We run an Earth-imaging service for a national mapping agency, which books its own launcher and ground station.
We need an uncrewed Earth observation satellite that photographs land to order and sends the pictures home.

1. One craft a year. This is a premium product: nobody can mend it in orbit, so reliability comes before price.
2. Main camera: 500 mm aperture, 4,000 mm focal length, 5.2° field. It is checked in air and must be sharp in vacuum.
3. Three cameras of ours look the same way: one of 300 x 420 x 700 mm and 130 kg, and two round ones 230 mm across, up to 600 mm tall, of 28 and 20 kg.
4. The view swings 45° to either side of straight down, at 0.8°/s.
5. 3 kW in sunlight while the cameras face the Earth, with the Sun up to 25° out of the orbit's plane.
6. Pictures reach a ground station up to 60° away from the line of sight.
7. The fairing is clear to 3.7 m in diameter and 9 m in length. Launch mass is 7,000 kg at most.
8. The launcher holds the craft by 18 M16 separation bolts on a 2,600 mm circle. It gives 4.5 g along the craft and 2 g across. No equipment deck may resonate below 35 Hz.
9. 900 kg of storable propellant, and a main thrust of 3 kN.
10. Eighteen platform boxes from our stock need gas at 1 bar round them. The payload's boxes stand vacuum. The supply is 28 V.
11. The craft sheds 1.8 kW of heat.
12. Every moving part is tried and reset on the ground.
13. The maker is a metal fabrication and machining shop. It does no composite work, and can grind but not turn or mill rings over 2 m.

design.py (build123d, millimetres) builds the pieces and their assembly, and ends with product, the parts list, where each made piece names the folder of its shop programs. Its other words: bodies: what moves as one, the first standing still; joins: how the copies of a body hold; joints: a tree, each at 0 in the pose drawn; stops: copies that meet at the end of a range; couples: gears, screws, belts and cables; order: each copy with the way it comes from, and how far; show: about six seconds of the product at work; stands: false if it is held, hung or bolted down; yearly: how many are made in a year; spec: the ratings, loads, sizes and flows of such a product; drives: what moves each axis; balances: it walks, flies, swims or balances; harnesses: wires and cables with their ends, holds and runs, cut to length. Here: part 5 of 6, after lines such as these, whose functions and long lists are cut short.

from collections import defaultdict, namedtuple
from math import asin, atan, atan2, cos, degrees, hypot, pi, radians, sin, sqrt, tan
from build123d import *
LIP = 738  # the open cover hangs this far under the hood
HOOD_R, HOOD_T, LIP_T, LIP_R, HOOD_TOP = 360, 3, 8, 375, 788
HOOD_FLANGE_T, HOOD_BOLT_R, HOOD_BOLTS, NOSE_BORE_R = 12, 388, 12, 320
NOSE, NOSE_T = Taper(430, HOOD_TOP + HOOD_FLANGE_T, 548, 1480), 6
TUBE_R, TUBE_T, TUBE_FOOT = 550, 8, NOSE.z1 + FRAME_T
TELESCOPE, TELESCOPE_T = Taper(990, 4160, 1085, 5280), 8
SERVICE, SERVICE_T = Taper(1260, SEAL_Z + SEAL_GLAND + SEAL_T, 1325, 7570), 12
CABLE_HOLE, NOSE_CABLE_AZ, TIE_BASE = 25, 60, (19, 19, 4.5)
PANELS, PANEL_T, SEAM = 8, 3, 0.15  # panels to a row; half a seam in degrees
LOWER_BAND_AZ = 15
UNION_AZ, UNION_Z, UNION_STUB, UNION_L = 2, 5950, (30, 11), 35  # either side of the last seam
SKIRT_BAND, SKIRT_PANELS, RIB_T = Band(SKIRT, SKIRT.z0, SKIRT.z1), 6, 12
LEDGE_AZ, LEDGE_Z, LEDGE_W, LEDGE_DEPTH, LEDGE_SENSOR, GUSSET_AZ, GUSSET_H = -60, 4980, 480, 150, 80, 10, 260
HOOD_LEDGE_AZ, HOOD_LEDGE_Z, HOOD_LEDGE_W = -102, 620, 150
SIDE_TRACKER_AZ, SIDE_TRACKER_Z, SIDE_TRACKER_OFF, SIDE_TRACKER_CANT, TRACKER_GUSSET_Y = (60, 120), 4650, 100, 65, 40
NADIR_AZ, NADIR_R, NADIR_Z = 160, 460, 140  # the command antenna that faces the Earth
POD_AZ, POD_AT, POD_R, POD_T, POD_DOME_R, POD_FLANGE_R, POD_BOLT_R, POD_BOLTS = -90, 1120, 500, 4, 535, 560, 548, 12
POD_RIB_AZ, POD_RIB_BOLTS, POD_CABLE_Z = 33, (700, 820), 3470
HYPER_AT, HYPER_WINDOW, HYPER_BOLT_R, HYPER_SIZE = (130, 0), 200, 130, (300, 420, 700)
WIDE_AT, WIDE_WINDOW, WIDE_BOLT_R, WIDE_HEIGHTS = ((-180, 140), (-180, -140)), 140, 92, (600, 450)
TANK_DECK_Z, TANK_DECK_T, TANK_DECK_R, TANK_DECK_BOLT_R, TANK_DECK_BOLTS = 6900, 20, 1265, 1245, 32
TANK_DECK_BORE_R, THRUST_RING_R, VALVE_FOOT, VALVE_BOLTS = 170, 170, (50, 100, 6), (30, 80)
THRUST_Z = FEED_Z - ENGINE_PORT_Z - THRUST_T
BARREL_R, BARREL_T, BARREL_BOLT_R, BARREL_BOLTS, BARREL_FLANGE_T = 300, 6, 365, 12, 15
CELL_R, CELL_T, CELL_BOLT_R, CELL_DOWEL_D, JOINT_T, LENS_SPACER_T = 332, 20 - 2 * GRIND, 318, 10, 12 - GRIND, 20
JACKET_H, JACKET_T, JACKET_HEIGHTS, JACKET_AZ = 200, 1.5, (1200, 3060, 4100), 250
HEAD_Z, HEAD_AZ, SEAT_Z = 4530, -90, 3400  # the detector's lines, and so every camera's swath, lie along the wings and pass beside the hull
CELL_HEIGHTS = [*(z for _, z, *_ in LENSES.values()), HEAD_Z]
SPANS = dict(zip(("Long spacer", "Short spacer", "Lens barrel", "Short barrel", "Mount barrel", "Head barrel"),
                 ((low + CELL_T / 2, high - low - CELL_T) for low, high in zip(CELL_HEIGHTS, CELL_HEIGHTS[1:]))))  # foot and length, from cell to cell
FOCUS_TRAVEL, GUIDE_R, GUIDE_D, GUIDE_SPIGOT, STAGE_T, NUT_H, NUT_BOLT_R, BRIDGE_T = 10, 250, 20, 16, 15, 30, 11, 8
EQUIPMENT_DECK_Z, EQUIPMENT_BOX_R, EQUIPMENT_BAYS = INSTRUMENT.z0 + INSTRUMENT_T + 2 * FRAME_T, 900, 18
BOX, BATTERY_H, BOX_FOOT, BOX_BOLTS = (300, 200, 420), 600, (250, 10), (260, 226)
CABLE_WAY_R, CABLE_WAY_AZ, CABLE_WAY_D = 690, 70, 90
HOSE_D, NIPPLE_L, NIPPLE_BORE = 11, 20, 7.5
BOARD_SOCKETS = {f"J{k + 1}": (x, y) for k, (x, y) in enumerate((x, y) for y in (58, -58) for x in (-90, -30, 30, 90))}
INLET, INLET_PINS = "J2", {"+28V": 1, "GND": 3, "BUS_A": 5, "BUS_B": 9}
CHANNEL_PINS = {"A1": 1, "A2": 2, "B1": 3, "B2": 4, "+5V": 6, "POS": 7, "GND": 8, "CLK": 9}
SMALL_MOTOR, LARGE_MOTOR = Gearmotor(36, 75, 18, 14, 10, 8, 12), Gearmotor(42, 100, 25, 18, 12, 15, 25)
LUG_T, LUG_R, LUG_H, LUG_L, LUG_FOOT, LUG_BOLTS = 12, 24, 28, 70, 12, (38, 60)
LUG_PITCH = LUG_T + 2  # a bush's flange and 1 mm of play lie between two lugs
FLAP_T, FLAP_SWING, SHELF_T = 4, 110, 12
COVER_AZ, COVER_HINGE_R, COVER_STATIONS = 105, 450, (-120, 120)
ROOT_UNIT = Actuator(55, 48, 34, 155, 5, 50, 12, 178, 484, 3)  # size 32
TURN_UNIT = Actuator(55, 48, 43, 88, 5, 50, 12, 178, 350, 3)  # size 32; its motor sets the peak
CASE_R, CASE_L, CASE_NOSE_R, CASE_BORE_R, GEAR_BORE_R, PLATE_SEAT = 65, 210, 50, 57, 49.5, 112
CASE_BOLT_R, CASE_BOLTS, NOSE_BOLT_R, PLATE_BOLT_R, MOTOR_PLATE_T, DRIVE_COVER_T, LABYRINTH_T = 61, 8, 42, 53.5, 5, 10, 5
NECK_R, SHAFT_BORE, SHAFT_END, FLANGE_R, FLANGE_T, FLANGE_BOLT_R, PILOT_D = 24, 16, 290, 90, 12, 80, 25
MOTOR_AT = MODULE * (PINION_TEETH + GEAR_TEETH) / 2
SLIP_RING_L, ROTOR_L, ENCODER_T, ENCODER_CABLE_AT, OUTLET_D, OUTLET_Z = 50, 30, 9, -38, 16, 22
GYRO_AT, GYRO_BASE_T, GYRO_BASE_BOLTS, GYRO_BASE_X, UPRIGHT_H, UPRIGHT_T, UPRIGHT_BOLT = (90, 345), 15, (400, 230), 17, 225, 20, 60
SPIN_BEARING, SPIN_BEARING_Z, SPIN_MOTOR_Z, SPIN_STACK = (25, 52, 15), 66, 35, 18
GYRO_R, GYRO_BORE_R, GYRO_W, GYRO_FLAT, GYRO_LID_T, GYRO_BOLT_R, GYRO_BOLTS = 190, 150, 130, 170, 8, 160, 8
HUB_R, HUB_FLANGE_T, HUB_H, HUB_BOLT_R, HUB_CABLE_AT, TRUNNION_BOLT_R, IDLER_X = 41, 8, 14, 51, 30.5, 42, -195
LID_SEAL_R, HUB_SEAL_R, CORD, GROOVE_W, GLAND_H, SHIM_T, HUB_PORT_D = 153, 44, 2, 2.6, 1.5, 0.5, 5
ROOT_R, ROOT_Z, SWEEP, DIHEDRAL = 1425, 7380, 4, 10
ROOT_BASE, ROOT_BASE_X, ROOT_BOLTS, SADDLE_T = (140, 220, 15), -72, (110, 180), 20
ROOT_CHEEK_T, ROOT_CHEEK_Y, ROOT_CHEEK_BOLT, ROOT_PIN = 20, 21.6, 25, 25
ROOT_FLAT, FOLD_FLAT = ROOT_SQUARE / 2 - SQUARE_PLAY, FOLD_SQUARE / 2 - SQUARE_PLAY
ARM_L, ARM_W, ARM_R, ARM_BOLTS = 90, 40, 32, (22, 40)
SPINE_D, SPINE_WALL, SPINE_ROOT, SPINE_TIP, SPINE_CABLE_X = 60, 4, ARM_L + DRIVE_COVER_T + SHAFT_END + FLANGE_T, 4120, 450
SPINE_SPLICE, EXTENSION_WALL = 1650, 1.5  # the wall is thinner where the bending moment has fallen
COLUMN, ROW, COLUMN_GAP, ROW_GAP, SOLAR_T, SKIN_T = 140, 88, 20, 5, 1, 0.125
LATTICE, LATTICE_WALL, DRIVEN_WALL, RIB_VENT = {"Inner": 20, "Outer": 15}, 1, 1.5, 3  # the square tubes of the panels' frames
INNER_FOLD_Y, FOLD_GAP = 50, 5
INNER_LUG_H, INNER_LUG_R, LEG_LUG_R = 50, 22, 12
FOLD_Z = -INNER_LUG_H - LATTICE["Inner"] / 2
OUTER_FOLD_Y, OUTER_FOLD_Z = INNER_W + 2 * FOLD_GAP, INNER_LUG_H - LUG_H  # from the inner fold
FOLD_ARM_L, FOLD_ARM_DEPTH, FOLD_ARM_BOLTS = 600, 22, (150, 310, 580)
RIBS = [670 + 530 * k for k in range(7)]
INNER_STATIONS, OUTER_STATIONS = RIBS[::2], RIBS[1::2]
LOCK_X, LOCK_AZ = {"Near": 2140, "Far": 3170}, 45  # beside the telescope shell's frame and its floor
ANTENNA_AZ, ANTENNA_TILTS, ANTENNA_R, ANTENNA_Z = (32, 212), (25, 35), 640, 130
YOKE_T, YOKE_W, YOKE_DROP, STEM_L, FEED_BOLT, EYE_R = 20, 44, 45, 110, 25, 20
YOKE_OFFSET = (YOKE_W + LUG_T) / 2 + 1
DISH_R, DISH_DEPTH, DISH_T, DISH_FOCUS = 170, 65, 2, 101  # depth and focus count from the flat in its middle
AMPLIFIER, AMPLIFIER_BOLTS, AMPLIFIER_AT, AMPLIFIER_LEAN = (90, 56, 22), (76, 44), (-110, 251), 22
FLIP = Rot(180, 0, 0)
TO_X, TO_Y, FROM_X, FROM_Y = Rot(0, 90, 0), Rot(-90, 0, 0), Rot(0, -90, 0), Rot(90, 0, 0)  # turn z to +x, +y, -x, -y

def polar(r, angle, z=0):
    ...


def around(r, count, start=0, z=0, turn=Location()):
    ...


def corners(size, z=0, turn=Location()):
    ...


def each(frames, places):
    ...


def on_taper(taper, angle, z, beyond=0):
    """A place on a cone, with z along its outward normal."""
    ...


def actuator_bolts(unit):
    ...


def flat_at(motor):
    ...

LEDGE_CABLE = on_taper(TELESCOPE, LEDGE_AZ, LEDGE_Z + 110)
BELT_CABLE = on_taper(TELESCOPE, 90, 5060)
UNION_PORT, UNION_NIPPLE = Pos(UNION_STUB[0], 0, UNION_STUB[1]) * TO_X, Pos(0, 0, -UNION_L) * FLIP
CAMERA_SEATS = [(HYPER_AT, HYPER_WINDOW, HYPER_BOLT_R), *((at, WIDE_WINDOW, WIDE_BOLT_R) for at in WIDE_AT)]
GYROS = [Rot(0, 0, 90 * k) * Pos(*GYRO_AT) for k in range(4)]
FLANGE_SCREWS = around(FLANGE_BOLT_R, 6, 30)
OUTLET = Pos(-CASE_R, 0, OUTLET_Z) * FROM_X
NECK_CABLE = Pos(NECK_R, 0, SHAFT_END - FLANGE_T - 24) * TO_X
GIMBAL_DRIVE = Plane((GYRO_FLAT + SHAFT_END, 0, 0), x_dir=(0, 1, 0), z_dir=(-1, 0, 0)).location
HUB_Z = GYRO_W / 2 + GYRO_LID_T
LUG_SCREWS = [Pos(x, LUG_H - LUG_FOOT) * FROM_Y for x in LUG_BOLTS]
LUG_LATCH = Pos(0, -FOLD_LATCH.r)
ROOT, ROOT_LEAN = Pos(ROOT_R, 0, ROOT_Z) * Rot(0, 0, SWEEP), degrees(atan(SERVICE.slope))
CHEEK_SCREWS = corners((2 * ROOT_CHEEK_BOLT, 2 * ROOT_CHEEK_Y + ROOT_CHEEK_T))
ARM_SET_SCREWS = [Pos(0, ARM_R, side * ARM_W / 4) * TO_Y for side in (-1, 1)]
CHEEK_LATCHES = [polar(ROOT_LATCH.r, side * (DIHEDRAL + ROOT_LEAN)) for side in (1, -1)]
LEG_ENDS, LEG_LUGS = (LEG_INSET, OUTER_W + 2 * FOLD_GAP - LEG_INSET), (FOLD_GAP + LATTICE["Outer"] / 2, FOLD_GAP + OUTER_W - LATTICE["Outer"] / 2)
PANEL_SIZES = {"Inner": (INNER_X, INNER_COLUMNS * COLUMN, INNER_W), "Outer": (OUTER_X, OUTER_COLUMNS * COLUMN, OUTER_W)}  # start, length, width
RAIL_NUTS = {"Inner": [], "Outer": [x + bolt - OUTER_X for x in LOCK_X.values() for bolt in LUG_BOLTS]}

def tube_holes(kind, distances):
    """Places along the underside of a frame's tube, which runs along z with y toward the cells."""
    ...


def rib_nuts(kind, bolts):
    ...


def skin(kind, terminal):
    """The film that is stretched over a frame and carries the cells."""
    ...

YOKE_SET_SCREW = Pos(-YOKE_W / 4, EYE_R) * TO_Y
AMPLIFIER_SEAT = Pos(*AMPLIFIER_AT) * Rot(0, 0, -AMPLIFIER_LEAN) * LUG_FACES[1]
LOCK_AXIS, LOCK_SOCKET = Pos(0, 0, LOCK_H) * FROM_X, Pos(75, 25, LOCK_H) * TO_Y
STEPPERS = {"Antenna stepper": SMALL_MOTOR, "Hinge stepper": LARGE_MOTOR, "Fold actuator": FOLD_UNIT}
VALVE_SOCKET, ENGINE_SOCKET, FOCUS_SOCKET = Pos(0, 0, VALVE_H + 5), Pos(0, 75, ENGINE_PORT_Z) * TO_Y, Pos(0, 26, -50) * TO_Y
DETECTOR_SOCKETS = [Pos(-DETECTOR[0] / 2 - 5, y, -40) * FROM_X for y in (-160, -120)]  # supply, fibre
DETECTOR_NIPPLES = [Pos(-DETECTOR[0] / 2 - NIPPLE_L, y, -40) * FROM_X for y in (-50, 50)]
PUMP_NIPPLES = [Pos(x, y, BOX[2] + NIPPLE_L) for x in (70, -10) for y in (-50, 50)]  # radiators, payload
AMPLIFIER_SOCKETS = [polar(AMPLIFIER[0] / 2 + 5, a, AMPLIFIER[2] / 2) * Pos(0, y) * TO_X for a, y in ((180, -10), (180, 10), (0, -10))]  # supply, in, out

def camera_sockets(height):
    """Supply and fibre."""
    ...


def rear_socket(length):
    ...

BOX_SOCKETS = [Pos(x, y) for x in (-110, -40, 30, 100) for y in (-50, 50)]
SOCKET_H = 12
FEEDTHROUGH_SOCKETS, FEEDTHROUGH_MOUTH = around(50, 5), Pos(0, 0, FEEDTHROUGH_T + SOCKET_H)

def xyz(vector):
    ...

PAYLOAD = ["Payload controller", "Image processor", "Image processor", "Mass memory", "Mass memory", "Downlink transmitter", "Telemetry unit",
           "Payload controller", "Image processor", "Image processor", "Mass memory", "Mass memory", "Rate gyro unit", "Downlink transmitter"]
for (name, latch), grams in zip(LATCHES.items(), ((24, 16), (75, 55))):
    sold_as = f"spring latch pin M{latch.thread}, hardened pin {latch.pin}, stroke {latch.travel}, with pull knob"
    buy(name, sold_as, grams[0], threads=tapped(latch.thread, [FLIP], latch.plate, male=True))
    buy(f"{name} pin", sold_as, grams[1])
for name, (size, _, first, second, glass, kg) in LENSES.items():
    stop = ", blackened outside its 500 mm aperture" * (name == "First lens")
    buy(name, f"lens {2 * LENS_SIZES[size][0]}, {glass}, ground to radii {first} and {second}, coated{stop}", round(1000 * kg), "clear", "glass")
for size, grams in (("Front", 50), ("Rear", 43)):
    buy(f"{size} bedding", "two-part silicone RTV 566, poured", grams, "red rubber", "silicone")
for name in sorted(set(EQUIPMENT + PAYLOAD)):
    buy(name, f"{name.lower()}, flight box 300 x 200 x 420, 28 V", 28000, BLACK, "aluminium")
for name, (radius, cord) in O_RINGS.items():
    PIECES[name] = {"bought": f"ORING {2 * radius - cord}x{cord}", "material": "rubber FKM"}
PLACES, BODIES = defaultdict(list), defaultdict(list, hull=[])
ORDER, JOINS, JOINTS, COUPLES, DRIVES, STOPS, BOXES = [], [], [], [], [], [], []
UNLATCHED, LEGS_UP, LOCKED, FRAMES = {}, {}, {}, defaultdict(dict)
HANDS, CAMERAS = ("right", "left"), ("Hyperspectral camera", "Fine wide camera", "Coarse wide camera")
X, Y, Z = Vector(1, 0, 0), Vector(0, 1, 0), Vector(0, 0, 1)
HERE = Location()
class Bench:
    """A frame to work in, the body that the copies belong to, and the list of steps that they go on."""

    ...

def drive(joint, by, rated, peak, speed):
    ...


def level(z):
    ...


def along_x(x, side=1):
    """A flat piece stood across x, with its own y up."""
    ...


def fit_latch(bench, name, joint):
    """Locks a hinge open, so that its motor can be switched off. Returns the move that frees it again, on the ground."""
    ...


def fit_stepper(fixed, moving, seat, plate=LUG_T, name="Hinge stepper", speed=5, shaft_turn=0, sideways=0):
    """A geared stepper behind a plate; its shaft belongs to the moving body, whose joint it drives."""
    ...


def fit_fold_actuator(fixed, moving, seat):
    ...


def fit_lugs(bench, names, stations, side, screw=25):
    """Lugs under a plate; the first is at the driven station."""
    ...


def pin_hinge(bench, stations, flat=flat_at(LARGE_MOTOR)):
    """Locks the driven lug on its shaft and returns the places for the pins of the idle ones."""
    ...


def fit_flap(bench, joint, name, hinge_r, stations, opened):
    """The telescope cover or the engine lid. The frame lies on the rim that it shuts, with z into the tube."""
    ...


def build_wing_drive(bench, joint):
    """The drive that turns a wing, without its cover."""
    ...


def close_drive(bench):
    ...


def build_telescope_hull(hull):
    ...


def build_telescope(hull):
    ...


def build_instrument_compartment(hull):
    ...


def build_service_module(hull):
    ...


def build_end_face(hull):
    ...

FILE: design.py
def build_antenna(hull, name, azimuth, tilt):
    arm = hull.at(polar(ANTENNA_R, azimuth, ANTENNA_Z) * Pos(0, YOKE_OFFSET))
    amplifier = arm.at(Pos(0, -YOKE_OFFSET) * FROM_Y * AMPLIFIER_SEAT)
    amplifier.put("Amplifier")
    amplifier.screws(4, 30, corners(AMPLIFIER_BOLTS), AMPLIFIER[2])
    yoke = arm.at(Rot(0, tilt, 0), f"{name} antenna tilt")
    arm.hinge(yoke.body, Y, [-70 - tilt, 70 - tilt])
    fit_stepper(arm, yoke, Pos(0, -YOKE_W / 2 - LUG_T - 1) * TO_Y, LUG_T, "Antenna stepper", 3)
    yoke.put("Antenna yoke", along_x(0), Y, 40)
    yoke.at(along_x(0)).screws(5, 16, [YOKE_SET_SCREW], flat_at(SMALL_MOTOR) + 16 - EYE_R, "Set screw")
    cross = yoke.at(level(-YOKE_DROP))
    dish = cross.aside(body=f"{name} antenna cross")
    cross.hinge(dish.body, X, [-70, 70])
    fit_stepper(cross, dish, along_x(-YOKE_T / 2), YOKE_T, "Antenna stepper", 3, 180, 400)
    stem = along_x((YOKE_T + LUG_T) / 2 + 1)
    dish.put("Antenna stem", stem)
    bowl = dish.at(stem * Pos(0, -STEM_L - DISH_T) * FROM_Y)
    bowl.put("Dish")
    bowl.put("Dish feed")
    bowl.screws(5, 16, around(FEED_BOLT, 2), 4)
    cross.fit(dish, "dish", X, 30)
    cross.at(stem, dish.body).screws(5, 16, [TO_Y], flat_at(SMALL_MOTOR) + 16, "Set screw")


def weld_frame(middle, kind, side, stations):
    """Two rails and the ribs between them, each rib with its drilled end toward the hinge that it carries. The rivet nuts are set after welding."""
    (start, length, width), size, tubes, nuts = PANEL_SIZES[kind], LATTICE[kind], FRAMES[middle.body], []
    ends = [start + size / 2, start + length - size / 2]
    for edge, way in (("near", -side), ("far", side)):
        place = Pos(0, way * (width - size) / 2, size / 2) * along_x(start)
        tubes[edge] = middle.copy(f"{kind} rail", place)
        nuts.append((tubes[edge], place, RAIL_NUTS[kind]))
    middle.step([tubes["near"]], Z, 30)
    for x in sorted(ends + (RIBS if kind == "Inner" else stations)):
        way = side if x in stations else -side
        place = Plane((x, way * (size - width / 2), size / 2), x_dir=X * -way, z_dir=Y * way).location
        name, bolts = ("Driven rib", FOLD_ARM_BOLTS) if x == INNER_STATIONS[0] else (f"{kind} rib", LUG_BOLTS)
        tubes[x] = middle.put(name, place, Z, 30, weld=[tubes["near"], tubes["far"]])
        nuts.append((tubes[x], place, [] if x in ends else rib_nuts(kind, bolts)))
    middle.step([tubes["far"]], Y * side, 30)
    for tube, place, distances in nuts:
        if distances:
            middle.put("Rivet nut", [place * hole * FLIP for hole in tube_holes(kind, distances)], -Z, 20, crimp=tube)
    return list(tubes.values())


def build_panel(bench, kind, side, hinges):
    """A solar panel with its lugs. The frame lies on its hinge line."""
    height, lugs = (INNER_LUG_H, ("Fold arm", "Inner lug")) if kind == "Inner" else (LUG_H, ("Drive lug", "Bush lug"))
    stations, place = [x + LUG_PITCH for x in hinges], Pos(0, side * (FOLD_GAP + PANEL_SIZES[kind][2] / 2), height)
    frame, middle = bench.aside(place), bench.at(place)
    tubes = weld_frame(frame, kind, side, stations)
    middle.fit(frame, "panel frame")
    middle.put(f"{kind} cells", level(LATTICE[kind] + SKIN_T), glue=middle.put(f"{kind} skin", level(LATTICE[kind]), glue=tubes))
    fit_lugs(bench, lugs, stations, side)


def fit_leg(panel, station, side):
    hinge, joint = panel.at(Pos(LOCK_X[station], 0)), f"{panel.body.removesuffix(' outer fold')} {station.lower()} leg"
    lugs = [Pos(0, side * y) * FROM_Y for y in LEG_LUGS]
    near, far = hinge.put("Leg lug", lugs, -Z, 30)
    hinge.screws(6, 25, each(lugs, LUG_SCREWS))
    across = hinge.at(Plane((0, 0, 0), z_dir=Y * side).location)
    across.put("Hinge bush", level(LEG_LUGS[1] - LUG_T / 2) * FLIP, -Z, 20, press=far)
    hinge.at(body=joint).put(f"{station} panel leg", TO_X * along_x(0, side), -Z, 50)
    across.at(body=joint).put("Shoulder screw", level(LEG_ENDS[1]), travel=35)
    pivot = across.at(level(LEG_LUGS[0] - LUG_T / 2)).unit("Spring pivot", "Spring pivot shaft", joint, -Z, 30, Rot(0, 0, 45 + 45 * side))
    JOINS.append([pivot[0], near, "glue"])
    hinge.hinge(joint, -Y, [0, 90], holds_by=pivot)
    LEGS_UP[joint] = 90


def build_wing(root, name):
    boom, turn = f"{name} root", f"{name} wing"
    base, cheeks = Pos(ROOT_BASE_X, 0) * TO_X, [side * level(ROOT_CHEEK_Y) for side in (TO_Y, FROM_Y)]
    wing, root = root.aside(Rot(0, -DIHEDRAL, 0), boom), root.at(Rot(0, ROOT_LEAN, 0))
    clevis = root.aside()
    clevis.put("Root base", base)
    for cheek in cheeks:
        clevis.at(cheek).put("Root bush", FLIP, -Z, 22, press=clevis.put("Root cheek", cheek, X))
    clevis.at(base * FLIP).screws(10, 25, CHEEK_SCREWS)
    root.fit(clevis, "root clevis", X, 100)
    root.at(base).screws(10, 30, corners(ROOT_BOLTS), ROOT_BASE[2])

    unit = wing.at(Plane((ARM_L + DRIVE_COVER_T, 0, 0), x_dir=-Y, z_dir=X).location)
    build_wing_drive(unit, turn)
    unit.at(OUTLET).put("Drive grommet", travel=30)
    knuckle = unit.aside()
    knuckle.put("Drive cover")
    Bench(wing.frame, boom, knuckle.steps).put("Root arm", FROM_Y, -X)
    knuckle.screws(8, 25, corners(ARM_BOLTS), 3)
    unit.fit(knuckle, "root arm", -Z, 50)
    close_drive(unit)
    root.fit(wing, "wing drive", X, 150)
    wing = Bench(wing.frame, boom, root.steps)
    units = []
    for cheek in cheeks:
        face = cheek * level(ROOT_CHEEK_T) * FLIP
        units += root.at(face).step([root.copy("Root actuator", face), wing.copy("Root actuator shaft", face)], -Z, 60)
        root.at(cheek).screws(ROOT_UNIT.bolt, 60, actuator_bolts(ROOT_UNIT), ROOT_CHEEK_T + ROOT_UNIT.gear_l)
    drive(boom, units[:2], 2 * ROOT_UNIT.rated, 2 * ROOT_UNIT.peak, ROOT_UNIT.speed)  # both actuators drive it, but only the first is named
    wing.at(FROM_Y).screws(8, 20, ARM_SET_SCREWS, ROOT_FLAT + 20 - ARM_R, "Set screw")
    unlatched = fit_latch(root.at(cheeks[1] * CHEEK_LATCHES[0] * level(ROOT_CHEEK_T) * FLIP), "Root latch", boom)
    root.hinge(boom, Y, [0, 90 + DIHEDRAL], after={**unlatched, turn: SWEEP})

    spine, stations = wing.aside(body=turn), [x - LUG_PITCH for x in INNER_STATIONS]
    tube = spine.put("Spine", along_x(SPINE_ROOT))
    spine.put("Spine flange", along_x(SPINE_ROOT - FLANGE_T), -X, weld=tube)
    spine.put("Motor collar", along_x(stations[0]), X, SPINE_SPLICE, weld=tube)
    tube = spine.put("Spine extension", along_x(SPINE_SPLICE), X, weld=tube)
    fittings = {x: ("Pin collar", "glue") for x in stations[1:]} | {x: (f"{station} spine leg", "weld") for station, x in LOCK_X.items()}
    for x, (fitting, how) in sorted(fittings.items()):
        spine.put(fitting, along_x(x), X, SPINE_TIP, **{how: tube})
    spine.put("Spine cap", along_x(SPINE_TIP), X, weld=tube)
    wing.fit(spine, "spine", X, 50)
    wing.at(along_x(SPINE_ROOT - FLANGE_T, -1), turn).screws(8, 20, FLANGE_SCREWS, FLANGE_T)
    for edge, side in (("leading", 1), ("trailing", -1)):
        fold, onward = wing.at(Pos(0, side * INNER_FOLD_Y, FOLD_Z), turn), Pos(0, side * OUTER_FOLD_Y, OUTER_FOLD_Z)
        for kind, hinges, flat, swing in (("Inner", stations, FOLD_FLAT, 90), ("Outer", OUTER_STATIONS, flat_at(LARGE_MOTOR), 180)):
            panel, fit_motor = fold.aside(body=f"{name} {edge} {kind.lower()} fold"), fit_fold_actuator if kind == "Inner" else fit_stepper
            fit_motor(fold, panel, along_x(hinges[0] - LUG_T / 2))
            build_panel(panel, kind, side, hinges)
            if kind == "Inner":
                fit_lugs(panel.at(onward), ("Motor lug", "Pin lug"), OUTER_STATIONS, -side)
            else:
                for station in LOCK_X:
                    fit_leg(panel, station, side)
            fold.fit(panel, "panel", X, 40)
            fold.put("Shoulder screw", pin_hinge(fold.at(body=panel.body), hinges, flat), X, 40)
            unlatched = fit_latch(fold.at(along_x(hinges[2] - LUG_T / 2) * LUG_LATCH), "Fold latch", panel.body)
            fold.hinge(panel.body, X * -side, [0, swing], after=unlatched)
            fold = fold.at(onward, panel.body)


def links_to_hull(body):
    return next((1 + links_to_hull(joint["on"]) for joint in JOINTS if joint["moves"] == body), 0)


UPPER_TURNS, LOWER_TURNS = around(0, PANELS), around(0, PANELS, LOWER_BAND_AZ)
SKIRT_TURNS = around(0, PANELS, -180 / PANELS)[:SKIRT_PANELS]
LOCKS = [(wing + k * LOCK_AZ, station) for wing in (0, 180) for k in (-1, 0, 1) for station in LOCK_X]
HULL = Bench(level(LIP), "hull", ORDER)
build_telescope_hull(HULL)
build_telescope(HULL)
fit_flap(HULL.at(Rot(0, 0, COVER_AZ)), "cover", "Telescope cover", COVER_HINGE_R, COVER_STATIONS, FLAP_SWING)
for hand, azimuth, tilt in zip(HANDS, ANTENNA_AZ, ANTENNA_TILTS):
    build_antenna(HULL, hand, azimuth, tilt)
build_instrument_compartment(HULL)
build_service_module(HULL)
for hand, half_turn in zip(HANDS, around(0, 2)):
    build_wing(HULL.at(half_turn * ROOT), hand)
build_end_face(HULL)
JOINTS[:] = sorted(JOINTS, key=lambda joint: links_to_hull(joint["on"]))


# ======== Wiring
#
# Array rail   100 V, 18 A a wing: four cell sheets - slip ring - root loop - bulkhead socket - that wing's power regulator
# Battery rail 28 V, 20 A a battery: three fused batteries on each regulator, which reads their thermistors through the same plugs
# Main bus     28 V, 36 A a regulator, to the power switching unit, whose latching current limiters guard and cut each feed:
#              two platform chains and two payload chains of 14 A, looped from box to box together with the RS-485 pair
# Drive boards 28 V, 5 A fuse, 5 V made on the board; each channel chops two phases to 0.8 A (J1: 1.6 A) and reads a potentiometer or encoder;
#              a wing's board draws 2.9 A while it deploys, and 0.4 A once the hinges have latched
#              board 1, from payload controller 1: cover, focus and the four antenna axes (harness Payload)
#              board 2, from flight computer 1: the four gimbals (harness Equipment)
#              boards 3 and 4, from flight computer 2: root, turn and four folds of a wing, and the engine lid (Wing roots, Right wing, Left wing)
# Launch locks 28 V, 3 A, one at a time, from payload controller 1, which also serves the two side trackers (Shell belt)
# Wheels       28 V, 4 A, three sensorless phases from the gyro electronics through each gimbal's slip ring (Equipment, Wheel 1 to 4)
# Valves       28 V, 10 A from the propulsion controller to the valve box; from there a cable of its own to the engine,
#              each latch valve, each thruster block and each helium bottle's start valve (a pulse of 1 A), and one to the deck heaters (Service)
# Heaters      28 V, 2.7 A from payload controller 2 to the barrel's three jackets (Barrel heaters)
# Sensors      end face trackers, Sun sensors, navigation antenna and umbilical from flight computer 1 (Service);
#              horizon sensors from payload controller 2, detector and cameras from the image processors (Payload)
# Images       12 fibres of 2.5 Gbit/s from each camera to its processor, on to its memory, and on to a transmitter (Payload)
# Radio        X-band by coax from each transmitter to the amplifier on its antenna arm, half a metre from the feed (Payload);
#              S-band by coax from the transponder through both feedthroughs to a command antenna at each end (Command feeder, Payload; Equipment, Service)
# Coolant      hoses from the pump unit to the radiators' unions, and through the payload feedthrough to the detector and the payload pipe

WIRE_D = {12: 2.9, 14: 2.4, 16: 2, 20: 1.35, 26: 0.87}  # PTFE, by AWG
CABLES = {(2, 26): (0.14, 2.5), (4, 26): (0.14, 2.9), (7, 26): (0.14, 3.4), (8, 26): (0.14, 3.7), (4, 20): (0.5, 4.1)}  # by cores and AWG: section, diameter over screen and jacket
CORE_COLOURS = ("white", "brown", "green", "yellow", "grey", "pink", "blue", "red")  # DIN 47100
PLUG_L = {"M23": 64, "push-pull": 34, "SMA": 14, "MPO": 40, "fitting": 0, "D-sub": 42, "solder": 1, "lead": 0}
PIN_COUNTS = {"M23": (6, 8, 12), "push-pull": (4, 6, 7, 8)}
COAX, JUMPER, FIBRE, HOSE = ("low-loss PTFE coax", 4.8), ("flexible microwave coax", 2.5), ("12-core fibre cable", 3), ("braided PTFE hose, bore 8", HOSE_D)
TRUNK_Z, BELT_Z, SHELL_BELT_Z, BARREL_TAPES = 380, 590, 4900, (1800, 2150, 2500, 2820, 3650, 4000)
WINDINGS, POSITION, ENCODER = ("A1", "A2", "B1", "B2"), ("+5V", "POS", "GND"), ("+5V", "POS", "GND", "CLK")
HARNESSES, MOTORS = [], {entry["joint"]: entry["by"][0] for entry in DRIVES}


def channel_net(ref, name):
    return name if name in ("+5V", "GND") else f"{ref}_{name}"


def channel(ref, names=WINDINGS + POSITION):
    """Wires as (net, gauge, amps, pin on the board)."""
    return [(channel_net(ref, name), 26, 0.8 if name in WINDINGS else 0.01, CHANNEL_PINS[name]) for name in names]


def bus(amps):
    return [(net, *((26, 0.05) if "BUS" in net else (12 if amps > 4 else 20 if amps > 1 else 26, amps)), pin) for net, pin in INLET_PINS.items()]


def pair(name, gauge, amps):
    return [(name + sign, gauge, amps, None) for sign in "+-"]


def phases(number):
    return [(f"WHEEL{number}_{phase}", 20, 4, None) for phase in "UVW"]


def on(copy):
    name, _, number = copy.rpartition("-")
    return Bench(PLACES[name][int(number) - 1], "hull", [])


def hull_spot(r, angle, z):
    return HULL.at(polar(r, angle, z)).spot(0, 0, 0)


class Stop:
    """An end or a hold of a harness. A hold's bundle lies on a surface, whose normal is lift."""

    def __init__(self, key, entry, at, way, lift=None):
        self.key, self.entry, self.at, self.way, self.lift = key, entry, at, Vector(way), lift
        self.pins, self.area, self.neighbours, self.trunk, self.flow = 0, 0, [], [], defaultdict(float)

    def path_to(self, other, behind=None):
        if self is other:
            return [self]
        onward = next(filter(None, (stop.path_to(other, self) for stop in self.neighbours if stop is not behind)), None)
        return onward and [self, *onward]

    def side(self, point):
        return -1 if self.lift is not None and (point - self.at).dot(self.way) < 0 else 1

    def leave(self, other, toward, length):
        """A branch's wires go through the trunk's tie before they turn off."""
        if self.trunk and other not in self.trunk:
            toward = self.at + self.way * round(self.flow[other], 3)
        return self.at + self.way * (length * self.side(toward))


class Loom:
    """One harness. Cut lengths follow from the points along each run, with rounded corners."""

    def __init__(self, name, after):
        self.plan = {"name": name, "after": after, "ends": {}, "holds": {}, "runs": [], "wires": [], "cables": []}
        self.stops, self.runs = [], []

    def __enter__(self):
        return self

    def add(self, kind, entry, *place):
        self.stops.append(Stop(f"{kind[0]}{len(self.plan[kind]) + 1}", entry, *place))
        self.plan[kind][self.stops[-1].key] = entry
        return self.stops[-1]

    def end(self, copy, mouth, by="push-pull", **more):
        socket = on(copy).at(mouth)
        entry = {"on": copy, "by": by, "at": socket.point(0, 0, 0), "out": socket.way(Z), "row": socket.way(Y), **more}
        if by == "solder":
            entry["after"] = copy  # while the unit is still on the bench
        return self.add("ends", entry, socket.spot(0, 0, PLUG_L[by]), entry["out"])

    def board_plug(self, number, ref, *via, **more):
        socket = on(f"Drive board-{number}").at(Pos(*BOARD_SOCKETS[ref]))
        entry = {"board": f"Drive board-{number}", "ref": ref, "fitted_in_place": True, "keyed": "coding pins and labels", **more}
        plug = self.add("ends", entry, socket.spot(0, 0, PLUG_L["D-sub"]), Z)
        self.run(plug, socket.spot(0, 0, 110), *via)
        return plug

    def hold(self, copy, bench, at, along, normal=(0, 0, 0), by="tape", **more):
        """Held on a copy by tape, glue, a tie round it, or its own grip; without a copy it is a loose breakout."""
        how = {"tie": {"tie": copy}, "grip": {"by": copy}}.get(by, {"by": by, "on": copy})
        entry = {"along": bench.way(along), **(how if copy else {}), **more}
        return self.add("holds", entry, bench.spot(*at), entry["along"], bench.spot(*normal) - bench.spot(0, 0, 0))

    def tie_down(self, host, bench, at, along, normal, name="Tie base"):
        """A tie through a base that is bonded to the host: when its sub-assembly is finished, or once it is on the hull."""
        steps, k = next((steps, k) for steps in (ORDER, *(step["steps"] for step in ORDER if "group" in step)) for k, step in enumerate(steps) if host in step.get("put", ()))
        seat = Bench(bench.frame * Plane(at, x_dir=along, z_dir=normal).location, next(body for body in BODIES if host in BODIES[body]), [])
        base = seat.put(name, travel=10, glue=host)
        steps.insert(k + 1 if steps is ORDER else len(steps), *seat.steps)
        return self.hold(base, seat, (0, 0, TIE_BASE[2]), X, Z, "tie")

    def run(self, *via, bend=35, slack=0, cover="tape"):
        marks = [k for k, item in enumerate(via) if isinstance(item, Stop)]
        for i, j in zip(marks, marks[1:]):
            self.runs.append((via[i], via[i + 1:j], via[j], bend, slack, cover))
            via[i].neighbours.append(via[j])
            via[j].neighbours.append(via[i])
        return via[-1]

    def carry(self, a, b, d):
        path = a.path_to(b)
        for stop in path:
            stop.area += d**2
        for before, stop, after in zip(path, path[1:], path[2:]):
            stop.flow[after] -= d**2 * stop.side(before.at) * (before in stop.trunk)
            stop.flow[before] -= d**2 * stop.side(after.at) * (after in stop.trunk)

    def connect(self, wires, *ends, loose=False):
        """From each end to the next; a unit in the middle loops the wires through. The light ones share a screened cable, unless they are loose leads."""
        light = [gauge for _, gauge, *_ in wires if gauge >= 20 and not loose]
        size = light and CABLES.get((len(light), min(light)))
        for a, b in zip(ends, ends[1:]):
            cores = []
            for net, gauge, amps, board_pin in wires:
                a.pins, b.pins = a.pins + 1, b.pins + 1
                first, second = (str(board_pin if "board" in end.entry else end.pins) for end in (a, b))
                if size and gauge in light:
                    cores.append([net, first, second, CORE_COLOURS[len(cores)], amps])
                else:
                    colour = "black" if net == "GND" or net.endswith("-") else "red" if "+" in net else "white"
                    self.plan["wires"].append([net, f"{a.key}.{first}", f"{b.key}.{second}", f"AWG{gauge} PTFE {colour}", amps])
                    self.carry(a, b, WIRE_D[gauge])
            if cores:
                self.plan["cables"].append({"kind": f"{len(cores)}x{size[0]} screened PTFE flex cable", "d": size[1], "from": a.key, "to": b.key, "cores": cores})
                self.carry(a, b, size[1])

    def link(self, cable, a, b):
        """A ready-made coax, fibre or hose."""
        self.plan["cables"].append({"kind": cable[0], "d": cable[1], "from": a.key, "to": b.key})
        self.carry(a, b, cable[1])

    def __exit__(self, *_):
        for stop in self.stops:
            if stop.lift is not None:
                stop.at += stop.lift * (0.6 * sqrt(stop.area) + 0.6)
                stop.entry["at"] = xyz(stop.at)
            elif stop.entry.get("by") in PIN_COUNTS:
                stop.entry["by"] += f" {next(n for n in PIN_COUNTS[stop.entry['by']] if n >= stop.pins)}"
        for a, points, b, bend, slack, cover in self.runs:
            line = [a.at, *points, b.at]
            line = [a.at, a.leave(b, line[1], bend), *points, b.leave(a, line[-2], bend), b.at]
            line = [a.at, *(q for p, q, r in zip(line, line[1:], line[2:]) if (q - p).get_angle(r - q) > 2), b.at]
            curve = [a.at]
            for p, q, r in zip(line, line[1:], line[2:]):
                u, v = ((end - q).normalized() * min(1.5 * bend, (end - q).length * (0.9 if end in (a.at, b.at) else 0.48)) for end in (p, r))
                curve += [q + u * (1 - t) ** 2 + v * t**2 for t in (0.1, 0.37, 0.63, 0.9)]
            length = sum((q - p).length for p, q in zip(curve, [*curve[1:], b.at]))
            via = [a.key, round(1.01 * length + 2 + slack), *([round(v, 1) for v in p] for p in curve[2:-1]), b.key]
            self.plan["runs"].append({"via": via, "cover": cover} if cover else via)
        HARNESSES.append(self.plan)


class RingMain:
    """A trunk along the inner faces of a circle of boxes, with a branch up to each socket in use."""

    def __init__(self, loom, boxes):
        self.loom, self.boxes, self.taken = loom, boxes, defaultdict(int)
        self.holds = [loom.tie_down(box, on(box), (-BOX[0] / 2, 0, TRUNK_Z), Y, -X) for box in boxes]
        loom.run(*self.holds, bend=100, slack=12)
        for hold in self.holds:
            hold.trunk = list(hold.neighbours)

    def plug(self, box, by="M23"):
        socket, row = BOX_SOCKETS[self.taken[box]], self.taken[box] // 2
        self.taken[box] += 1
        (x, y, _), top, spot = socket.position, BATTERY_H if "Battery" in box else BOX[2], on(box).spot
        arch = top + 140 + 35 * row
        return self.loom.run(self.holds[self.boxes.index(box)], spot(-185 - 15 * row, y, TRUNK_Z + 90), spot(-205 - 15 * row, y, arch), spot(x, y, arch),
                             self.loom.end(box, socket * level(top + SOCKET_H), by, keyed="keyways"), bend=45)


def box_plug(loom, box, number, by="M23", **more):
    """A point above one of a box's sockets, and the plug in it."""
    socket = BOX_SOCKETS[number] * level(BOX[2] + SOCKET_H)
    return on(box).at(socket).spot(0, 0, 220), loom.end(box, socket, by, keyed="keyways", **more)


def stepper_plug(loom, joint):
    motor = STEPPERS[MOTORS[joint].rpartition("-")[0]]
    return loom.end(MOTORS[joint], rear_socket(motor.length), keyed="keyways and labels", fitted_in_place=True)


def wall_plugs(loom, copy, side, count, breakout, first=0, **more):
    """Plugs on one face of a feedthrough, gathered into one trunk."""
    mouths = each(FEEDTHROUGH_SOCKETS[first:first + count], [side * FEEDTHROUGH_MOUTH])
    return [loom.run(breakout, loom.end(copy, mouth, "M23", keyed="keyways", fitted_in_place=True, **more), bend=50) for mouth in mouths]


def wall_coax(loom, copy, side, breakout, **more):
    return loom.run(breakout, on(copy).at(side).spot(0, 0, 190), loom.end(copy, side * FEEDTHROUGH_MOUTH, "SMA", **more), bend=50)


def ring_terminals(copy, z, radii):
    """A wing's slip ring has seven small rings and two large ones for each panel; their terminals stand in two circles."""
    small, large = (iter(around(r, count, z=z)) for r, count in zip(radii, (28, 8)))
    return {str(k + 1): on(copy).at(next(small if k % 9 < 7 else large)).point(0, 0, 0) for k in range(36)}


def array(kind):
    return pair("ARRAY", *{"inner": (16, 6.5), "outer": (20, 2.5)}[kind.split()[-1].lower()])


def wing_drive_leads(loom, number):
    """The leads inside a wing's drive, up to the grommet in its case."""
    case, grommet, stator = on(f"Wing case-{number}"), f"Drive grommet-{number}", f"Wing slip ring stator-{number}"
    outlet = loom.hold(grommet, on(grommet), (0, 0, -4), Z, by="grip")
    motor, sensor = (loom.end(f"Wing actuator-{number}", Pos(0, y, -TURN_UNIT.length) * FLIP, "solder", pitch=2.5) for y in (34, -34))
    slip_ring = loom.end(stator, level(-SLIP_RING_L) * FLIP, "solder", pins=ring_terminals(stator, -SLIP_RING_L, (14, 7)))
    for end, side in ((motor, 1), (sensor, -1)):
        loom.run(end, case.spot(-5, side * 30, OUTLET_Z), case.spot(-30, side * 10, OUTLET_Z), outlet, bend=12, cover=None)
    loom.run(slip_ring, case.spot(0, 0, OUTLET_Z), outlet, bend=12, cover=None)
    return outlet, motor, sensor, slip_ring


def drive_leads(loom, number):
    """The leads inside a gimbal's drive, up to the outlet in its case, where they are potted."""
    case, face = on(f"Drive case-{number}"), PLATE_SEAT - MOTOR_PLATE_T
    outlet = loom.hold(f"Drive case-{number}", case, (4 - CASE_R, 0, OUTLET_Z - OUTLET_D / 2), X, Z, "glue")
    motor = loom.end(f"Drive stepper-{number}", level(-SMALL_MOTOR.length) * FLIP, "solder", pitch=2.5)
    slip_ring = loom.end(f"Slip ring stator-{number}", level(-SLIP_RING_L) * FLIP, "solder", pitch=5)
    sensor = loom.end(f"Encoder head-{number}", Pos(-26, 0, ENCODER_T - 3) * FROM_X, "solder", pitch=2.5)
    loom.run(motor, case.spot(MOTOR_AT, 0, 8), case.spot(-20, 0, 8), outlet, bend=12, cover=None)
    loom.run(slip_ring, case.spot(0, 0, OUTLET_Z), outlet, bend=12, cover=None)
    loom.run(sensor, case.spot(ENCODER_CABLE_AT, 0, face - 15), case.spot(ENCODER_CABLE_AT + 4, 0, OUTLET_Z + 4), outlet, bend=12, cover=None)
    return outlet, motor, sensor, slip_ring


def wire_antenna(loom, belt, name, azimuth, tilt):
    """To the amplifier, down the arm, over the tilt axis in a loop, and on to the cross motor and the feed."""
    number, arm = ANTENNA_AZ.index(azimuth) + 1, HULL.at(polar(ANTENNA_R, azimuth, ANTENNA_Z))
    yoke, amplifier = arm.at(Pos(0, YOKE_OFFSET) * Rot(0, tilt, 0)), f"Amplifier-{number}"
    shoulder = loom.tie_down(amplifier, on(amplifier), (0, 6, AMPLIFIER[2]), X, Z)
    elbow = loom.tie_down(f"Antenna arm-{number}", arm, (-5, LUG_T / 2, 165), Z, Y)
    wrist = loom.hold(f"Antenna yoke-{number}", yoke, (0, YOKE_W / 2, -16), Z, Y, "tie")
    supply, signal, output = (loom.end(amplifier, socket, by) for socket, by in zip(AMPLIFIER_SOCKETS, ("push-pull", "SMA", "SMA")))
    for plug in (supply, signal):
        loom.run(belt, plug, bend=55)
    loom.run(belt, arm.spot(-275, 45, 310), shoulder, elbow, bend=45)
    loom.run(elbow, arm.spot(10, 45, 75), wrist, slack=25)
    tilt_plug = loom.run(elbow, arm.spot(-50, 10, 105), arm.spot(-50, -170, 60), arm.spot(0, -170, 0), stepper_plug(loom, f"{name} antenna tilt"), bend=25)
    cross_plug = loom.run(wrist, yoke.spot(-170, 50, -YOKE_DROP), yoke.spot(-170, 0, -YOKE_DROP), stepper_plug(loom, f"{name} antenna cross"), bend=30)
    feed = loom.end(f"Dish feed-{number}", level(-8) * FLIP, "SMA", exit=yoke.way(-X), row=yoke.way(Y))
    feed.at, feed.way = feed.at - feed.way * 4 + Vector(yoke.way(-X)) * 8, Vector(yoke.way(-X))
    loom.run(output, arm.spot(35, 45, 200), arm.spot(35, 80, 100), wrist, bend=50, slack=30, cover=None)
    loom.link(JUMPER, output, loom.run(wrist, yoke.spot(-20, 60, -75), yoke.spot(-85, 25, -130), feed, bend=50, slack=15, cover=None))
    return tilt_plug, cross_plug, supply, signal


def wire_payload():
    with Loom("Payload", "@dish 2") as loom:
        main, tray, pod = RingMain(loom, BOXES[:len(PAYLOAD)]), on("Board tray-1"), HULL.at(polar(POD_AT, POD_AZ))

        def on_hood(angle, z, along=Z):
            return loom.hold("Lens hood-1", HULL.at(Rot(0, 0, angle)), (HOOD_R, 0, z), along, X)

        def in_tube(angle, z):  # these trunks are taped into the empty tube
            return loom.hold("Telescope tube-1", HULL.at(Rot(0, 0, angle)), (TUBE_R - TUBE_T, 0, z), Z, -X, after="Stay-1")

        def round_hood(start, *angles):
            for a0, a1 in zip(angles, angles[1:]):
                start = loom.run(start, *(hull_spot(HOOD_R + 8, a, BELT_Z) for a in range(a0 + 15, a1 - 9, 10)), on_hood(a1, BELT_Z, Y))
            return start

        riser = loom.run(main.holds[-2], hull_spot(600, 4, 4640), hull_spot(570, 0, 4800), loom.hold(None, HULL, (230, 0, 4800), X), bend=60, slack=70)
        for inlet, boxes in zip(wall_plugs(loom, "Payload feedthrough-1", FLIP, 2, riser), (main.boxes[6::-1], main.boxes[:6:-1])):
            loom.connect(bus(14), inlet, *map(main.plug, boxes))  # M23 power inserts: four 2 mm contacts and four 1 mm ones
        fan = loom.run(main.holds[0], tray.spot(-190, 80, TRUNK_Z), tray.spot(-195, 10, 90), loom.hold("Payload deck-1", tray, (-280, 0, 0), X, Z), bend=70)
        board = {ref: loom.board_plug(1, ref, tray.spot(-165, y / 3, 70), fan, after="Tray lid-1") for ref, (_, y) in BOARD_SOCKETS.items() if ref != "J1"}
        loom.connect(bus(2.5), main.plug("Payload controller-1"), board[INLET], loose=True)

        bridge = on("Focus bridge-1")
        focus = loom.run(main.holds[3], hull_spot(590, 162, 4720), loom.hold("Focus bridge-1", bridge.at(Rot(0, 0, 247)), (215, 0, BRIDGE_T), X, Z), loom.end("Focus motor-1", FOCUS_SOCKET))
        loom.connect(channel("J7", WINDINGS + ENCODER), board["J7"], focus)
        cameras = [[loom.run(main.holds[2], hull_spot(590, 122, 4590), hull_spot(400, 112 + 3 * k, 4620), loom.end("Detector-1", socket, by), bend=60, slack=10, cover=None)
                    for k, socket, by in zip((1, 0), DETECTOR_SOCKETS, ("push-pull", "MPO"))]]
        inlet = loom.run(main.holds[8], hull_spot(590, 283, 4480), hull_spot(380, 280, 4250), hull_spot(380, 280, 4110), in_tube(274, 3900),
                         hull_spot(495, POD_AZ, 3600), hull_spot(495, POD_AZ, POD_CABLE_Z - 3),
                         loom.hold("Pod band-1", pod, (2 - POD_R, 0, POD_CABLE_Z - CABLE_HOLE / 2), X, Z, "glue", after="Pod band-1"))
        for name, (at, *_), height in zip(CAMERAS, CAMERA_SEATS, (HYPER_SIZE[2], *WIDE_HEIGHTS)):
            cameras.append([loom.run(inlet, pod.spot(at[0], at[1] + socket.position.Y, 3440), loom.end(f"{name}-1", socket, by, after="@pod 1"), bend=50)
                            for socket, by in zip(camera_sockets(height), ("push-pull", "MPO"))])
        for k, (supply, fibre) in enumerate(cameras):
            processor, memory, transmitter = f"Image processor-{k + 1}", f"Mass memory-{k + 1}", f"Downlink transmitter-{k // 2 + 1}"
            loom.connect(bus(3), main.plug(processor), supply)
            loom.link(FIBRE, fibre, main.plug(processor, "MPO"))
            for source, sink in ((processor, memory), (memory, transmitter)):
                loom.link(FIBRE, main.plug(source, "MPO"), main.plug(sink, "MPO"))
        hole = HULL.at(LEDGE_CABLE)
        sensor = loom.run(main.holds[9], hull_spot(600, LEDGE_AZ - 4, 4660), hull_spot(620, LEDGE_AZ, 4850), hole.spot(200, 0, -70), hole.spot(8, 0, -60),
                          loom.hold("Telescope shell-1", hole, (CABLE_HOLE / 2, 0, -4), Z, -X, "glue"), loom.end("Horizon sensor-1", FLIP))
        loom.connect(bus(0.3), main.plug("Payload controller-2"), sensor)

        a = NOSE_CABLE_AZ
        nose = loom.run(fan, hull_spot(385, a, 4200), hull_spot(385, a, 4080), *(in_tube(a, z) for z in range(3800, 1600, -420)),
                        hull_spot(480, a, 1540), hull_spot(480, a, 1430), loom.hold("Nose cone-1", HULL.at(on_taper(NOSE, a, 1150)), (0, 0, -NOSE_T), X, -Z, after="Stay-1"),
                        hull_spot(HOOD_BOLT_R, a, 880), hull_spot(HOOD_BOLT_R, a, 765), on_hood(a, 670), bend=45)
        cover = loom.run(nose, on_hood(a + 3, 250), on(MOTORS["cover"]).spot(0, 0, -195), stepper_plug(loom, "cover"))
        loom.connect(channel("J8"), board["J8"], cover)
        belt = round_hood(loom.run(nose, hull_spot(HOOD_R + 8, a, BELT_Z), on_hood(a + 15, BELT_Z, Y)), a + 15, 110, 145)
        antenna = loom.run(belt, hull_spot(HOOD_R + 6, NADIR_AZ, BELT_Z), on_hood(NADIR_AZ, 400), loom.end("Command antenna-1", FLIP, "SMA"), bend=60, slack=30)
        loom.link(COAX, wall_coax(loom, "Payload feedthrough-1", FLIP, riser), antenna)
        belt = round_hood(belt, 145, 175, 205)
        sensor = loom.run(round_hood(belt, 205, 230), hull_spot(HOOD_R + 20, 239, 720), hull_spot(HOOD_R + LEDGE_SENSOR, HOOD_LEDGE_AZ, 720), loom.end("Horizon sensor-2", FLIP))
        loom.connect(bus(0.3), main.plug("Payload controller-2"), sensor)
        drops = [loom.run(nose, hull_spot(HOOD_R + 8, 49, BELT_Z), on_hood(ANTENNA_AZ[0] + 6, 510)),
                 loom.run(belt, hull_spot(HOOD_R + 6, ANTENNA_AZ[1] + 6, BELT_Z), on_hood(ANTENNA_AZ[1] + 6, 510))]
        for k, refs in enumerate((("J3", "J4"), ("J5", "J6"))):
            *motors, supply, signal = wire_antenna(loom, drops[k], HANDS[k], ANTENNA_AZ[k], ANTENNA_TILTS[k])
            loom.link(COAX, main.plug(f"Downlink transmitter-{k + 1}", "SMA"), signal)
            loom.connect(bus(1.2), main.plug(f"Downlink transmitter-{k + 1}"), supply)
            for ref, motor in zip(refs, motors):
                loom.connect(channel(ref), board[ref], motor)

def wire_barrel():
    """Down the barrel's side, over each of its joints, with a branch to each heater."""
    with Loom("Barrel heaters", "@dish 2") as loom:
        side = HULL.at(Rot(0, 0, JACKET_AZ))
        above, supply = box_plug(loom, "Payload controller-2", 3)
        last, via, forks = supply, [above, side.spot(400, 0, 4830)], []
        branches = {low + JACKET_H + 60: f"Barrel heater-{number}" for number, low in enumerate(JACKET_HEIGHTS, 1)}
        for z in sorted([*branches, *BARREL_TAPES, *CELL_HEIGHTS[3:], SEAT_Z], reverse=True):
            if z == SEAT_Z:
                via.append(side.spot(CELL_BOLT_R, 0, z + BARREL_FLANGE_T / 2))
            elif z in CELL_HEIGHTS:
                via += [side.spot(CELL_R + 8, 0, z + rise) for rise in (40, -30)]
            else:
                section = next(name for name, (foot, length) in SPANS.items() if foot < z < foot + length)
                last, via = loom.run(last, *via, loom.hold(f"{section}-1", side, (BARREL_R, 0, z), Z, X, after=f"{section}-1"), bend=20), []
            if z in branches:
                forks.append((last, loom.end(branches[z], polar(BARREL_R + JACKET_T, JACKET_AZ + 6, JACKET_H - 40) * TO_X, "lead", pitch=3)))
                via = [side.spot(BARREL_R + 14, 0, z - drop) for drop in (60, 60 + JACKET_H)]
        for number, fork in enumerate(forks, 1):
            loom.connect(pair(f"HEATER{number}", 26, 0.9), supply, loom.run(*fork, bend=20, cover=None))


def wire_shell_belt():
    """Out through the telescope shell and round it both ways, to the launch locks and the side trackers."""
    with Loom("Shell belt", "@dish 2") as loom:
        hole, controller = HULL.at(BELT_CABLE), "Payload controller-1"

        def skin(angle, z):
            return HULL.at(on_taper(TELESCOPE, angle, z))

        def taped(angle, z, along):
            return loom.hold("Telescope shell-1", skin(angle, z), (0, 0, 0), along, Z)

        outlet = loom.hold("Telescope shell-1", hole, (CABLE_HOLE / 2, 0, -4), Z, -X, "glue")
        *supplies, sensors = (loom.run(outlet, *box_plug(loom, controller, number, fitted_in_place=True), bend=60) for number in (2, 3, 4))
        fork, trackers = loom.run(outlet, hole.spot(10, 0, 45), hole.spot(50, 0, 45), taped(90, SHELL_BELT_Z + 20, X), bend=25), []
        for angles, beside, supply in zip((range(73, -33, -15), range(97, 233, 15)), (13, 7), supplies):
            last, before = fork, 90
            for angle in angles:
                last, before = loom.run(last, skin((before + angle) / 2, SHELL_BELT_Z).spot(0, 0, 5), taped(angle, SHELL_BELT_Z, Y), bend=30), angle
                if angle - beside in SIDE_TRACKER_AZ:
                    tracker = f"Star tracker-{SIDE_TRACKER_AZ.index(angle - beside) + 1}"
                    trackers.append(loom.run(last, skin(angle - beside, SHELL_BELT_Z).spot(0, 0, 4), skin(angle - beside, SIDE_TRACKER_Z - 35).spot(0, 0, 12), loom.end(tracker, FLIP), bend=25, slack=40))
                if (angle - beside, "Near") in LOCKS:
                    near, far = (loom.end(f"Launch lock-{LOCKS.index((angle - beside, station)) + 1}", LOCK_SOCKET) for station in LOCK_X)
                    for plug, heights in ((near, (5020,)), (far, (4780, 4520, 4260))):
                        loom.run(last, *(taped(angle - beside + 10, z, X) for z in heights), plug, bend=30, cover="twisted")
                        loom.connect(pair(plug.entry["on"].replace("Launch lock-", "LOCK"), 20, 0.3), supply, plug)
        loom.connect(bus(0.8), sensors, *trackers)


def fit_hoses():
    """Each hose is laid by itself, between two swaged fittings."""
    def hose(name, after, first, last, *via):
        with Loom(f"{name} hose", after) as loom:
            a, b = (loom.end(*end, "fitting", **({"after": port} if end in inside else {})) for end in (first, last))
            loom.link(HOSE, a, loom.run(a, *(loom.hold(*item) if isinstance(item, tuple) else item for item in via), b, bend=70, slack=15, cover=None))

    pump, port, detector = on("Pump unit-1"), "Payload feedthrough-1", [("Detector-1", nipple) for nipple in DETECTOR_NIPPLES]
    inside, outside = ([(port, place * side * FEEDTHROUGH_MOUTH) for place in FEEDTHROUGH_SOCKETS[2:4]] for side in (HERE, FLIP))
    hose("Detector", "@dish 2", outside[1], detector[0], hull_spot(60, 135, 4850), hull_spot(330, 100, 4850), hull_spot(330, 100, 4600))
    hose("Deck", "@dish 2", detector[1], ("Hose nipple-1", level(UNION_L)), hull_spot(540, 80, 4600))
    hose("Return", "@dish 2", ("Hose nipple-2", level(UNION_L)), outside[0], hull_spot(500, 42, 4600), hull_spot(330, 55, 4850), hull_spot(55, 70, 4850))
    way = HULL.at(polar(CABLE_WAY_R, CABLE_WAY_AZ - 90, EQUIPMENT_DECK_Z))
    for k, name in enumerate(("feed", "return")):
        hose(f"Radiator {name}", "@equipment deck 1", ("Pump unit-1", PUMP_NIPPLES[k]), (f"Wall union-{k + 1}", UNION_NIPPLE), pump.at(PUMP_NIPPLES[k]).spot(20, -30, 140 + 30 * k))
        hose(f"Payload {name}", "@equipment deck 1", inside[k], ("Pump unit-1", PUMP_NIPPLES[2 + k]), on(port).at(inside[k][1]).spot(0, 0, 190 + 30 * k),
             hull_spot(340, -10, 5125 + 20 * k), way.spot(10, 22 * k, -205), way.spot(10, 22 * k, 40),
             (BOXES[-1], on(BOXES[-1]), (-BOX[0] / 2, 45 + 35 * k, 330), Z, -X), way.spot(20, 90 + 35 * k, 640 + 30 * k), pump.at(PUMP_NIPPLES[2 + k]).spot(0, 0, 200 + 30 * k))


def wire_equipment():
    switch = "Power switching unit-1"
    with Loom("Command feeder", "@equipment deck 1") as loom:
        way = HULL.at(polar(CABLE_WAY_R, CABLE_WAY_AZ - 90, EQUIPMENT_DECK_Z))
        inlet = loom.end("Payload feedthrough-1", FEEDTHROUGH_MOUTH, "SMA", after="Payload feedthrough-1")
        loom.link(COAX, inlet, loom.run(inlet, hull_spot(0, 0, 5150), hull_spot(340, -30, 5140), way.spot(0, -25, -210), way.spot(0, -25, 40),
                                        loom.hold(BOXES[-1], on(BOXES[-1]), (-BOX[0] / 2, -85, 330), Z, -X), loom.hold(BOXES[-2], on(BOXES[-2]), (-BOX[0] / 2, 20, 570), Y, -X),
                                        *box_plug(loom, "Transponder-1", 2, "SMA"), bend=60, slack=8, cover=None))

    with Loom("Payload feed", "Payload feedthrough-1") as loom:
        way, spot = HULL.at(Rot(0, 0, CABLE_WAY_AZ)), on(switch).spot
        low, high = loom.hold(None, way, (230, 0, 5150), X), loom.hold(switch, on(switch), (-100, BOX[1] / 2, TRUNK_Z), Z, Y)
        loom.run(low, way.spot(CABLE_WAY_R, 0, 5150), way.spot(CABLE_WAY_R, 0, 5480), high, bend=60, slack=50)
        for inlet, socket in zip(wall_plugs(loom, "Payload feedthrough-1", HERE, 2, low), BOX_SOCKETS[4:]):
            x, y, _ = socket.position
            outlet = loom.run(high, spot(-60, 125, 560), spot(x, y, 600 - y / 2), loom.end(switch, socket * level(BOX[2] + SOCKET_H), "M23", keyed="keyways"))
            loom.connect(bus(14), outlet, inlet)

    with Loom("Equipment", "@equipment deck 1") as loom:
        main = RingMain(loom, BOXES[len(PAYLOAD):])
        mast = on(main.boxes[4])
        riser = loom.run(main.holds[4], mast.spot(-175, 70, 470), loom.hold(main.boxes[4], mast, (-BOX[0] / 2, 70, 580), Z, -X), mast.spot(-160, 70, 680),
                         loom.hold(None, mast, (-670, 0, 680), X), bend=55, slack=100)  # long enough to be plugged above the lid's port
        *arrays, boards, sensors, valves = wall_plugs(loom, "Feedthrough-1", FLIP, 5, riser)
        antenna = wall_coax(loom, "Feedthrough-1", FLIP, riser)
        for k, inlet in enumerate(arrays):
            regulator = f"Power regulator-{k + 1}"
            loom.connect([wire for panel in FOLD_CHANNELS for wire in array(panel)], inlet, main.plug(regulator), loose=True)
            loom.connect(3 * pair("MAIN", 12, 12), main.plug(regulator), main.plug(switch))
            for number in ((6, 1, 2), (3, 4, 5))[k]:
                loom.connect(2 * pair("BATTERY", 14, 10) + pair(f"THERMISTOR{number}", 26, 0.01), main.plug(f"Battery-{number}"), main.plug(regulator))
        users = [box for box in main.boxes if not box.startswith(("Battery", "Power"))]
        for chain in (users[:4], users[4:]):
            loom.connect(bus(14), *map(main.plug, [switch, *chain]))
        computer = main.plug("Flight computer-2")
        for _ in HANDS:
            loom.connect(bus(2.9), computer, boards)
        loom.connect(bus(2), main.plug("Flight computer-1"), sensors)
        loom.connect(bus(10), main.plug("Propulsion controller-1"), valves)
        loom.link(COAX, main.plug("Transponder-1", "SMA"), antenna)
        wheels = main.plug("Gyro electronics-1")
        for k, (ref, bay) in enumerate((("J4", 0), ("J3", 4), ("J5", 9), ("J8", 13))):
            quarter = HULL.at(polar(0, 90 * k, EQUIPMENT_DECK_Z))
            outlet, motor, sensor, slip_ring = drive_leads(loom, k + 1)
            loom.run(outlet, quarter.spot(560, 190, 280), on(main.boxes[bay]).spot(-190, 110, TRUNK_Z - 25), main.holds[bay])
            floor = loom.run(outlet, quarter.spot(535, 180, 230), quarter.spot(535, 178, 5), *(loom.hold("Equipment deck-1", quarter, (x, 178, 0), X, Z, after="Tray lid-2") for x in (430, 230)))
            plug = loom.board_plug(2, ref, *[quarter.spot(150, 0, 110)] * (ref == "J3"), quarter.spot(150, 150, 90), floor, after="Tray lid-2")
            loom.connect(channel(ref, WINDINGS), plug, motor, loose=True)
            loom.connect(channel(ref, ENCODER), plug, sensor, loose=True)
            loom.connect(phases(k + 1), wheels, slip_ring)
        quarter = HULL.at(polar(0, 90, EQUIPMENT_DECK_Z))
        floor = loom.run(main.holds[5], quarter.spot(690, 50, 330), quarter.spot(560, 150, 130), quarter.spot(550, 158, 5),
                         *(loom.hold("Equipment deck-1", quarter, (x, 158, 0), X, Z, after="Tray lid-2") for x in (450, 270)))
        loom.connect(bus(2.5), main.plug("Flight computer-1"), loom.board_plug(2, INLET, quarter.spot(175, 130, 100), floor, after="Tray lid-2"))

    for number, place in enumerate(GYROS, 1):
        with Loom(f"Wheel {number}", f"@gyro case {number}") as loom:
            gyro, neck = HULL.at(place * level(EQUIPMENT_DECK_Z + GYRO_BASE_T + UPRIGHT_H)), (GIMBAL_DRIVE * NECK_CABLE).position.X
            rotor = loom.end(f"Slip ring rotor-{number}", level(ROTOR_L), "solder", pitch=2.5)
            stator = loom.end(f"Spin stator-{number}", Pos(HUB_CABLE_AT, 0, SPIN_STACK + 5), "lead", pitch=1.2)
            loom.run(rotor, gyro.spot(neck, 0, 0), gyro.spot(neck, 48, 0), loom.hold(f"Drive shaft-{number}", gyro, (GYRO_FLAT + FLANGE_T, 45, -55), Z, X),
                     gyro.spot(186, 42, -100), gyro.spot(150, 25, -95), loom.hold(f"Gyro lid-{2 * number - 1}", gyro, (105, 10, -HUB_Z), X, -Z),
                     gyro.spot(60, 0, -108), gyro.spot(HUB_CABLE_AT, 0, -108),
                     loom.hold(f"Gyro hub-{2 * number - 1}", gyro, (HUB_CABLE_AT + HUB_PORT_D / 2, 0, 3 - HUB_Z - HUB_H), Z, -X, "glue"), stator, bend=12, cover=None)
            loom.connect(phases(number), rotor, stator)


FOLD_CHANNELS = {"leading inner": "J5", "leading outer": "J6", "trailing inner": "J7", "trailing outer": "J8"}


def wire_wing_root(loom, k, edge, inlet, feed):
    """Across the tank deck, through the wall, and under the root hinge in a loop to the wing's drive."""
    half, root, grommet = HULL.at(polar(0, 180 * k, TANK_DECK_Z)), HULL.at(Rot(0, 0, 180 * k) * ROOT), on(f"Grommet-{k + 1}")
    fan = loom.run(edge, half.spot(165, 62, 100), half.spot(340, 115, 100), loom.hold("Tank deck-1", half, (500, 125, 0), X, Z),
                   half.spot(700, 125, 8), loom.hold("Tank deck-1", half, (821, 202, 0), (5, 3, 0), Z), bend=50)
    wall = loom.run(fan, half.spot(1000, 290, 20), half.spot(1200, 260, 40), loom.hold("Service shell-1", HULL.at(on_taper(SERVICE, 180 * k + 10, 7080)), (0, 0, -SERVICE_T), X, -Z),
                    grommet.spot(90, 0, -90), grommet.spot(0, 0, -90), loom.hold(f"Grommet-{k + 1}", grommet, (0, 0, -4), Z, by="grip"), bend=50)
    outlet, motor, sensor, slip_ring = wing_drive_leads(loom, k + 1)
    loom.run(wall, root.spot(0, 205, -75), root.spot(110, 170, -20), outlet, bend=60, slack=10, cover="grey braid")
    near, far = (loom.end(f"Root actuator-{2 * k + n}", rear_socket(ROOT_UNIT.length)) for n in (1, 2))
    loom.run(wall, root.spot(-45, 225, -55), root.spot(-40, 285, -35), root.spot(0, 285, 0), near, bend=25, cover="grey sleeve")
    top = loom.hold(f"Root actuator-{2 * k + 2}", root.at(Rot(0, 30, 0)), (0, -70, ROOT_UNIT.r), Y, Z)
    loom.run(wall, root.spot(-52, 195, -40), root.spot(-45, 165, 66), root.spot(23, 70, 59), top, root.spot(23, -190, 58), root.spot(0, -285, 50), root.spot(0, -285, 0), far, bend=25, cover="grey sleeve")
    board = {ref: loom.board_plug(k + 3, ref, half.spot(735, 145, 50), fan) for ref in BOARD_SOCKETS if k == 0 or ref != "J4"}
    loom.connect(bus(2.9), feed, board[INLET], loose=True)
    loom.connect(channel("J1"), board["J1"], near)
    loom.connect(channel("J1", ("A2", "A1", "B1", "B2")), board["J1"], far)  # one winding is reversed, as it faces the other way
    loom.connect(channel("J3", WINDINGS), board["J3"], motor, loose=True)
    loom.connect(channel("J3", ENCODER), board["J3"], sensor, loose=True)
    for panel, ref in FOLD_CHANNELS.items():  # ring by ring as on the rotor
        loom.connect(channel(ref), board[ref], slip_ring)
        loom.connect(array(panel), slip_ring, inlet)
    return board


def deck_edge(loom, angle):
    return loom.hold("Tank deck-1", HULL.at(Rot(0, 0, angle)), (TANK_DECK_BORE_R, 0, TANK_DECK_Z - 10), Z, -X)


def ring_edge(loom, angle):
    return loom.hold("Thrust ring-1", HULL.at(Rot(0, 0, angle)), (THRUST_RING_R, 0, THRUST_Z + 7), Z, X)
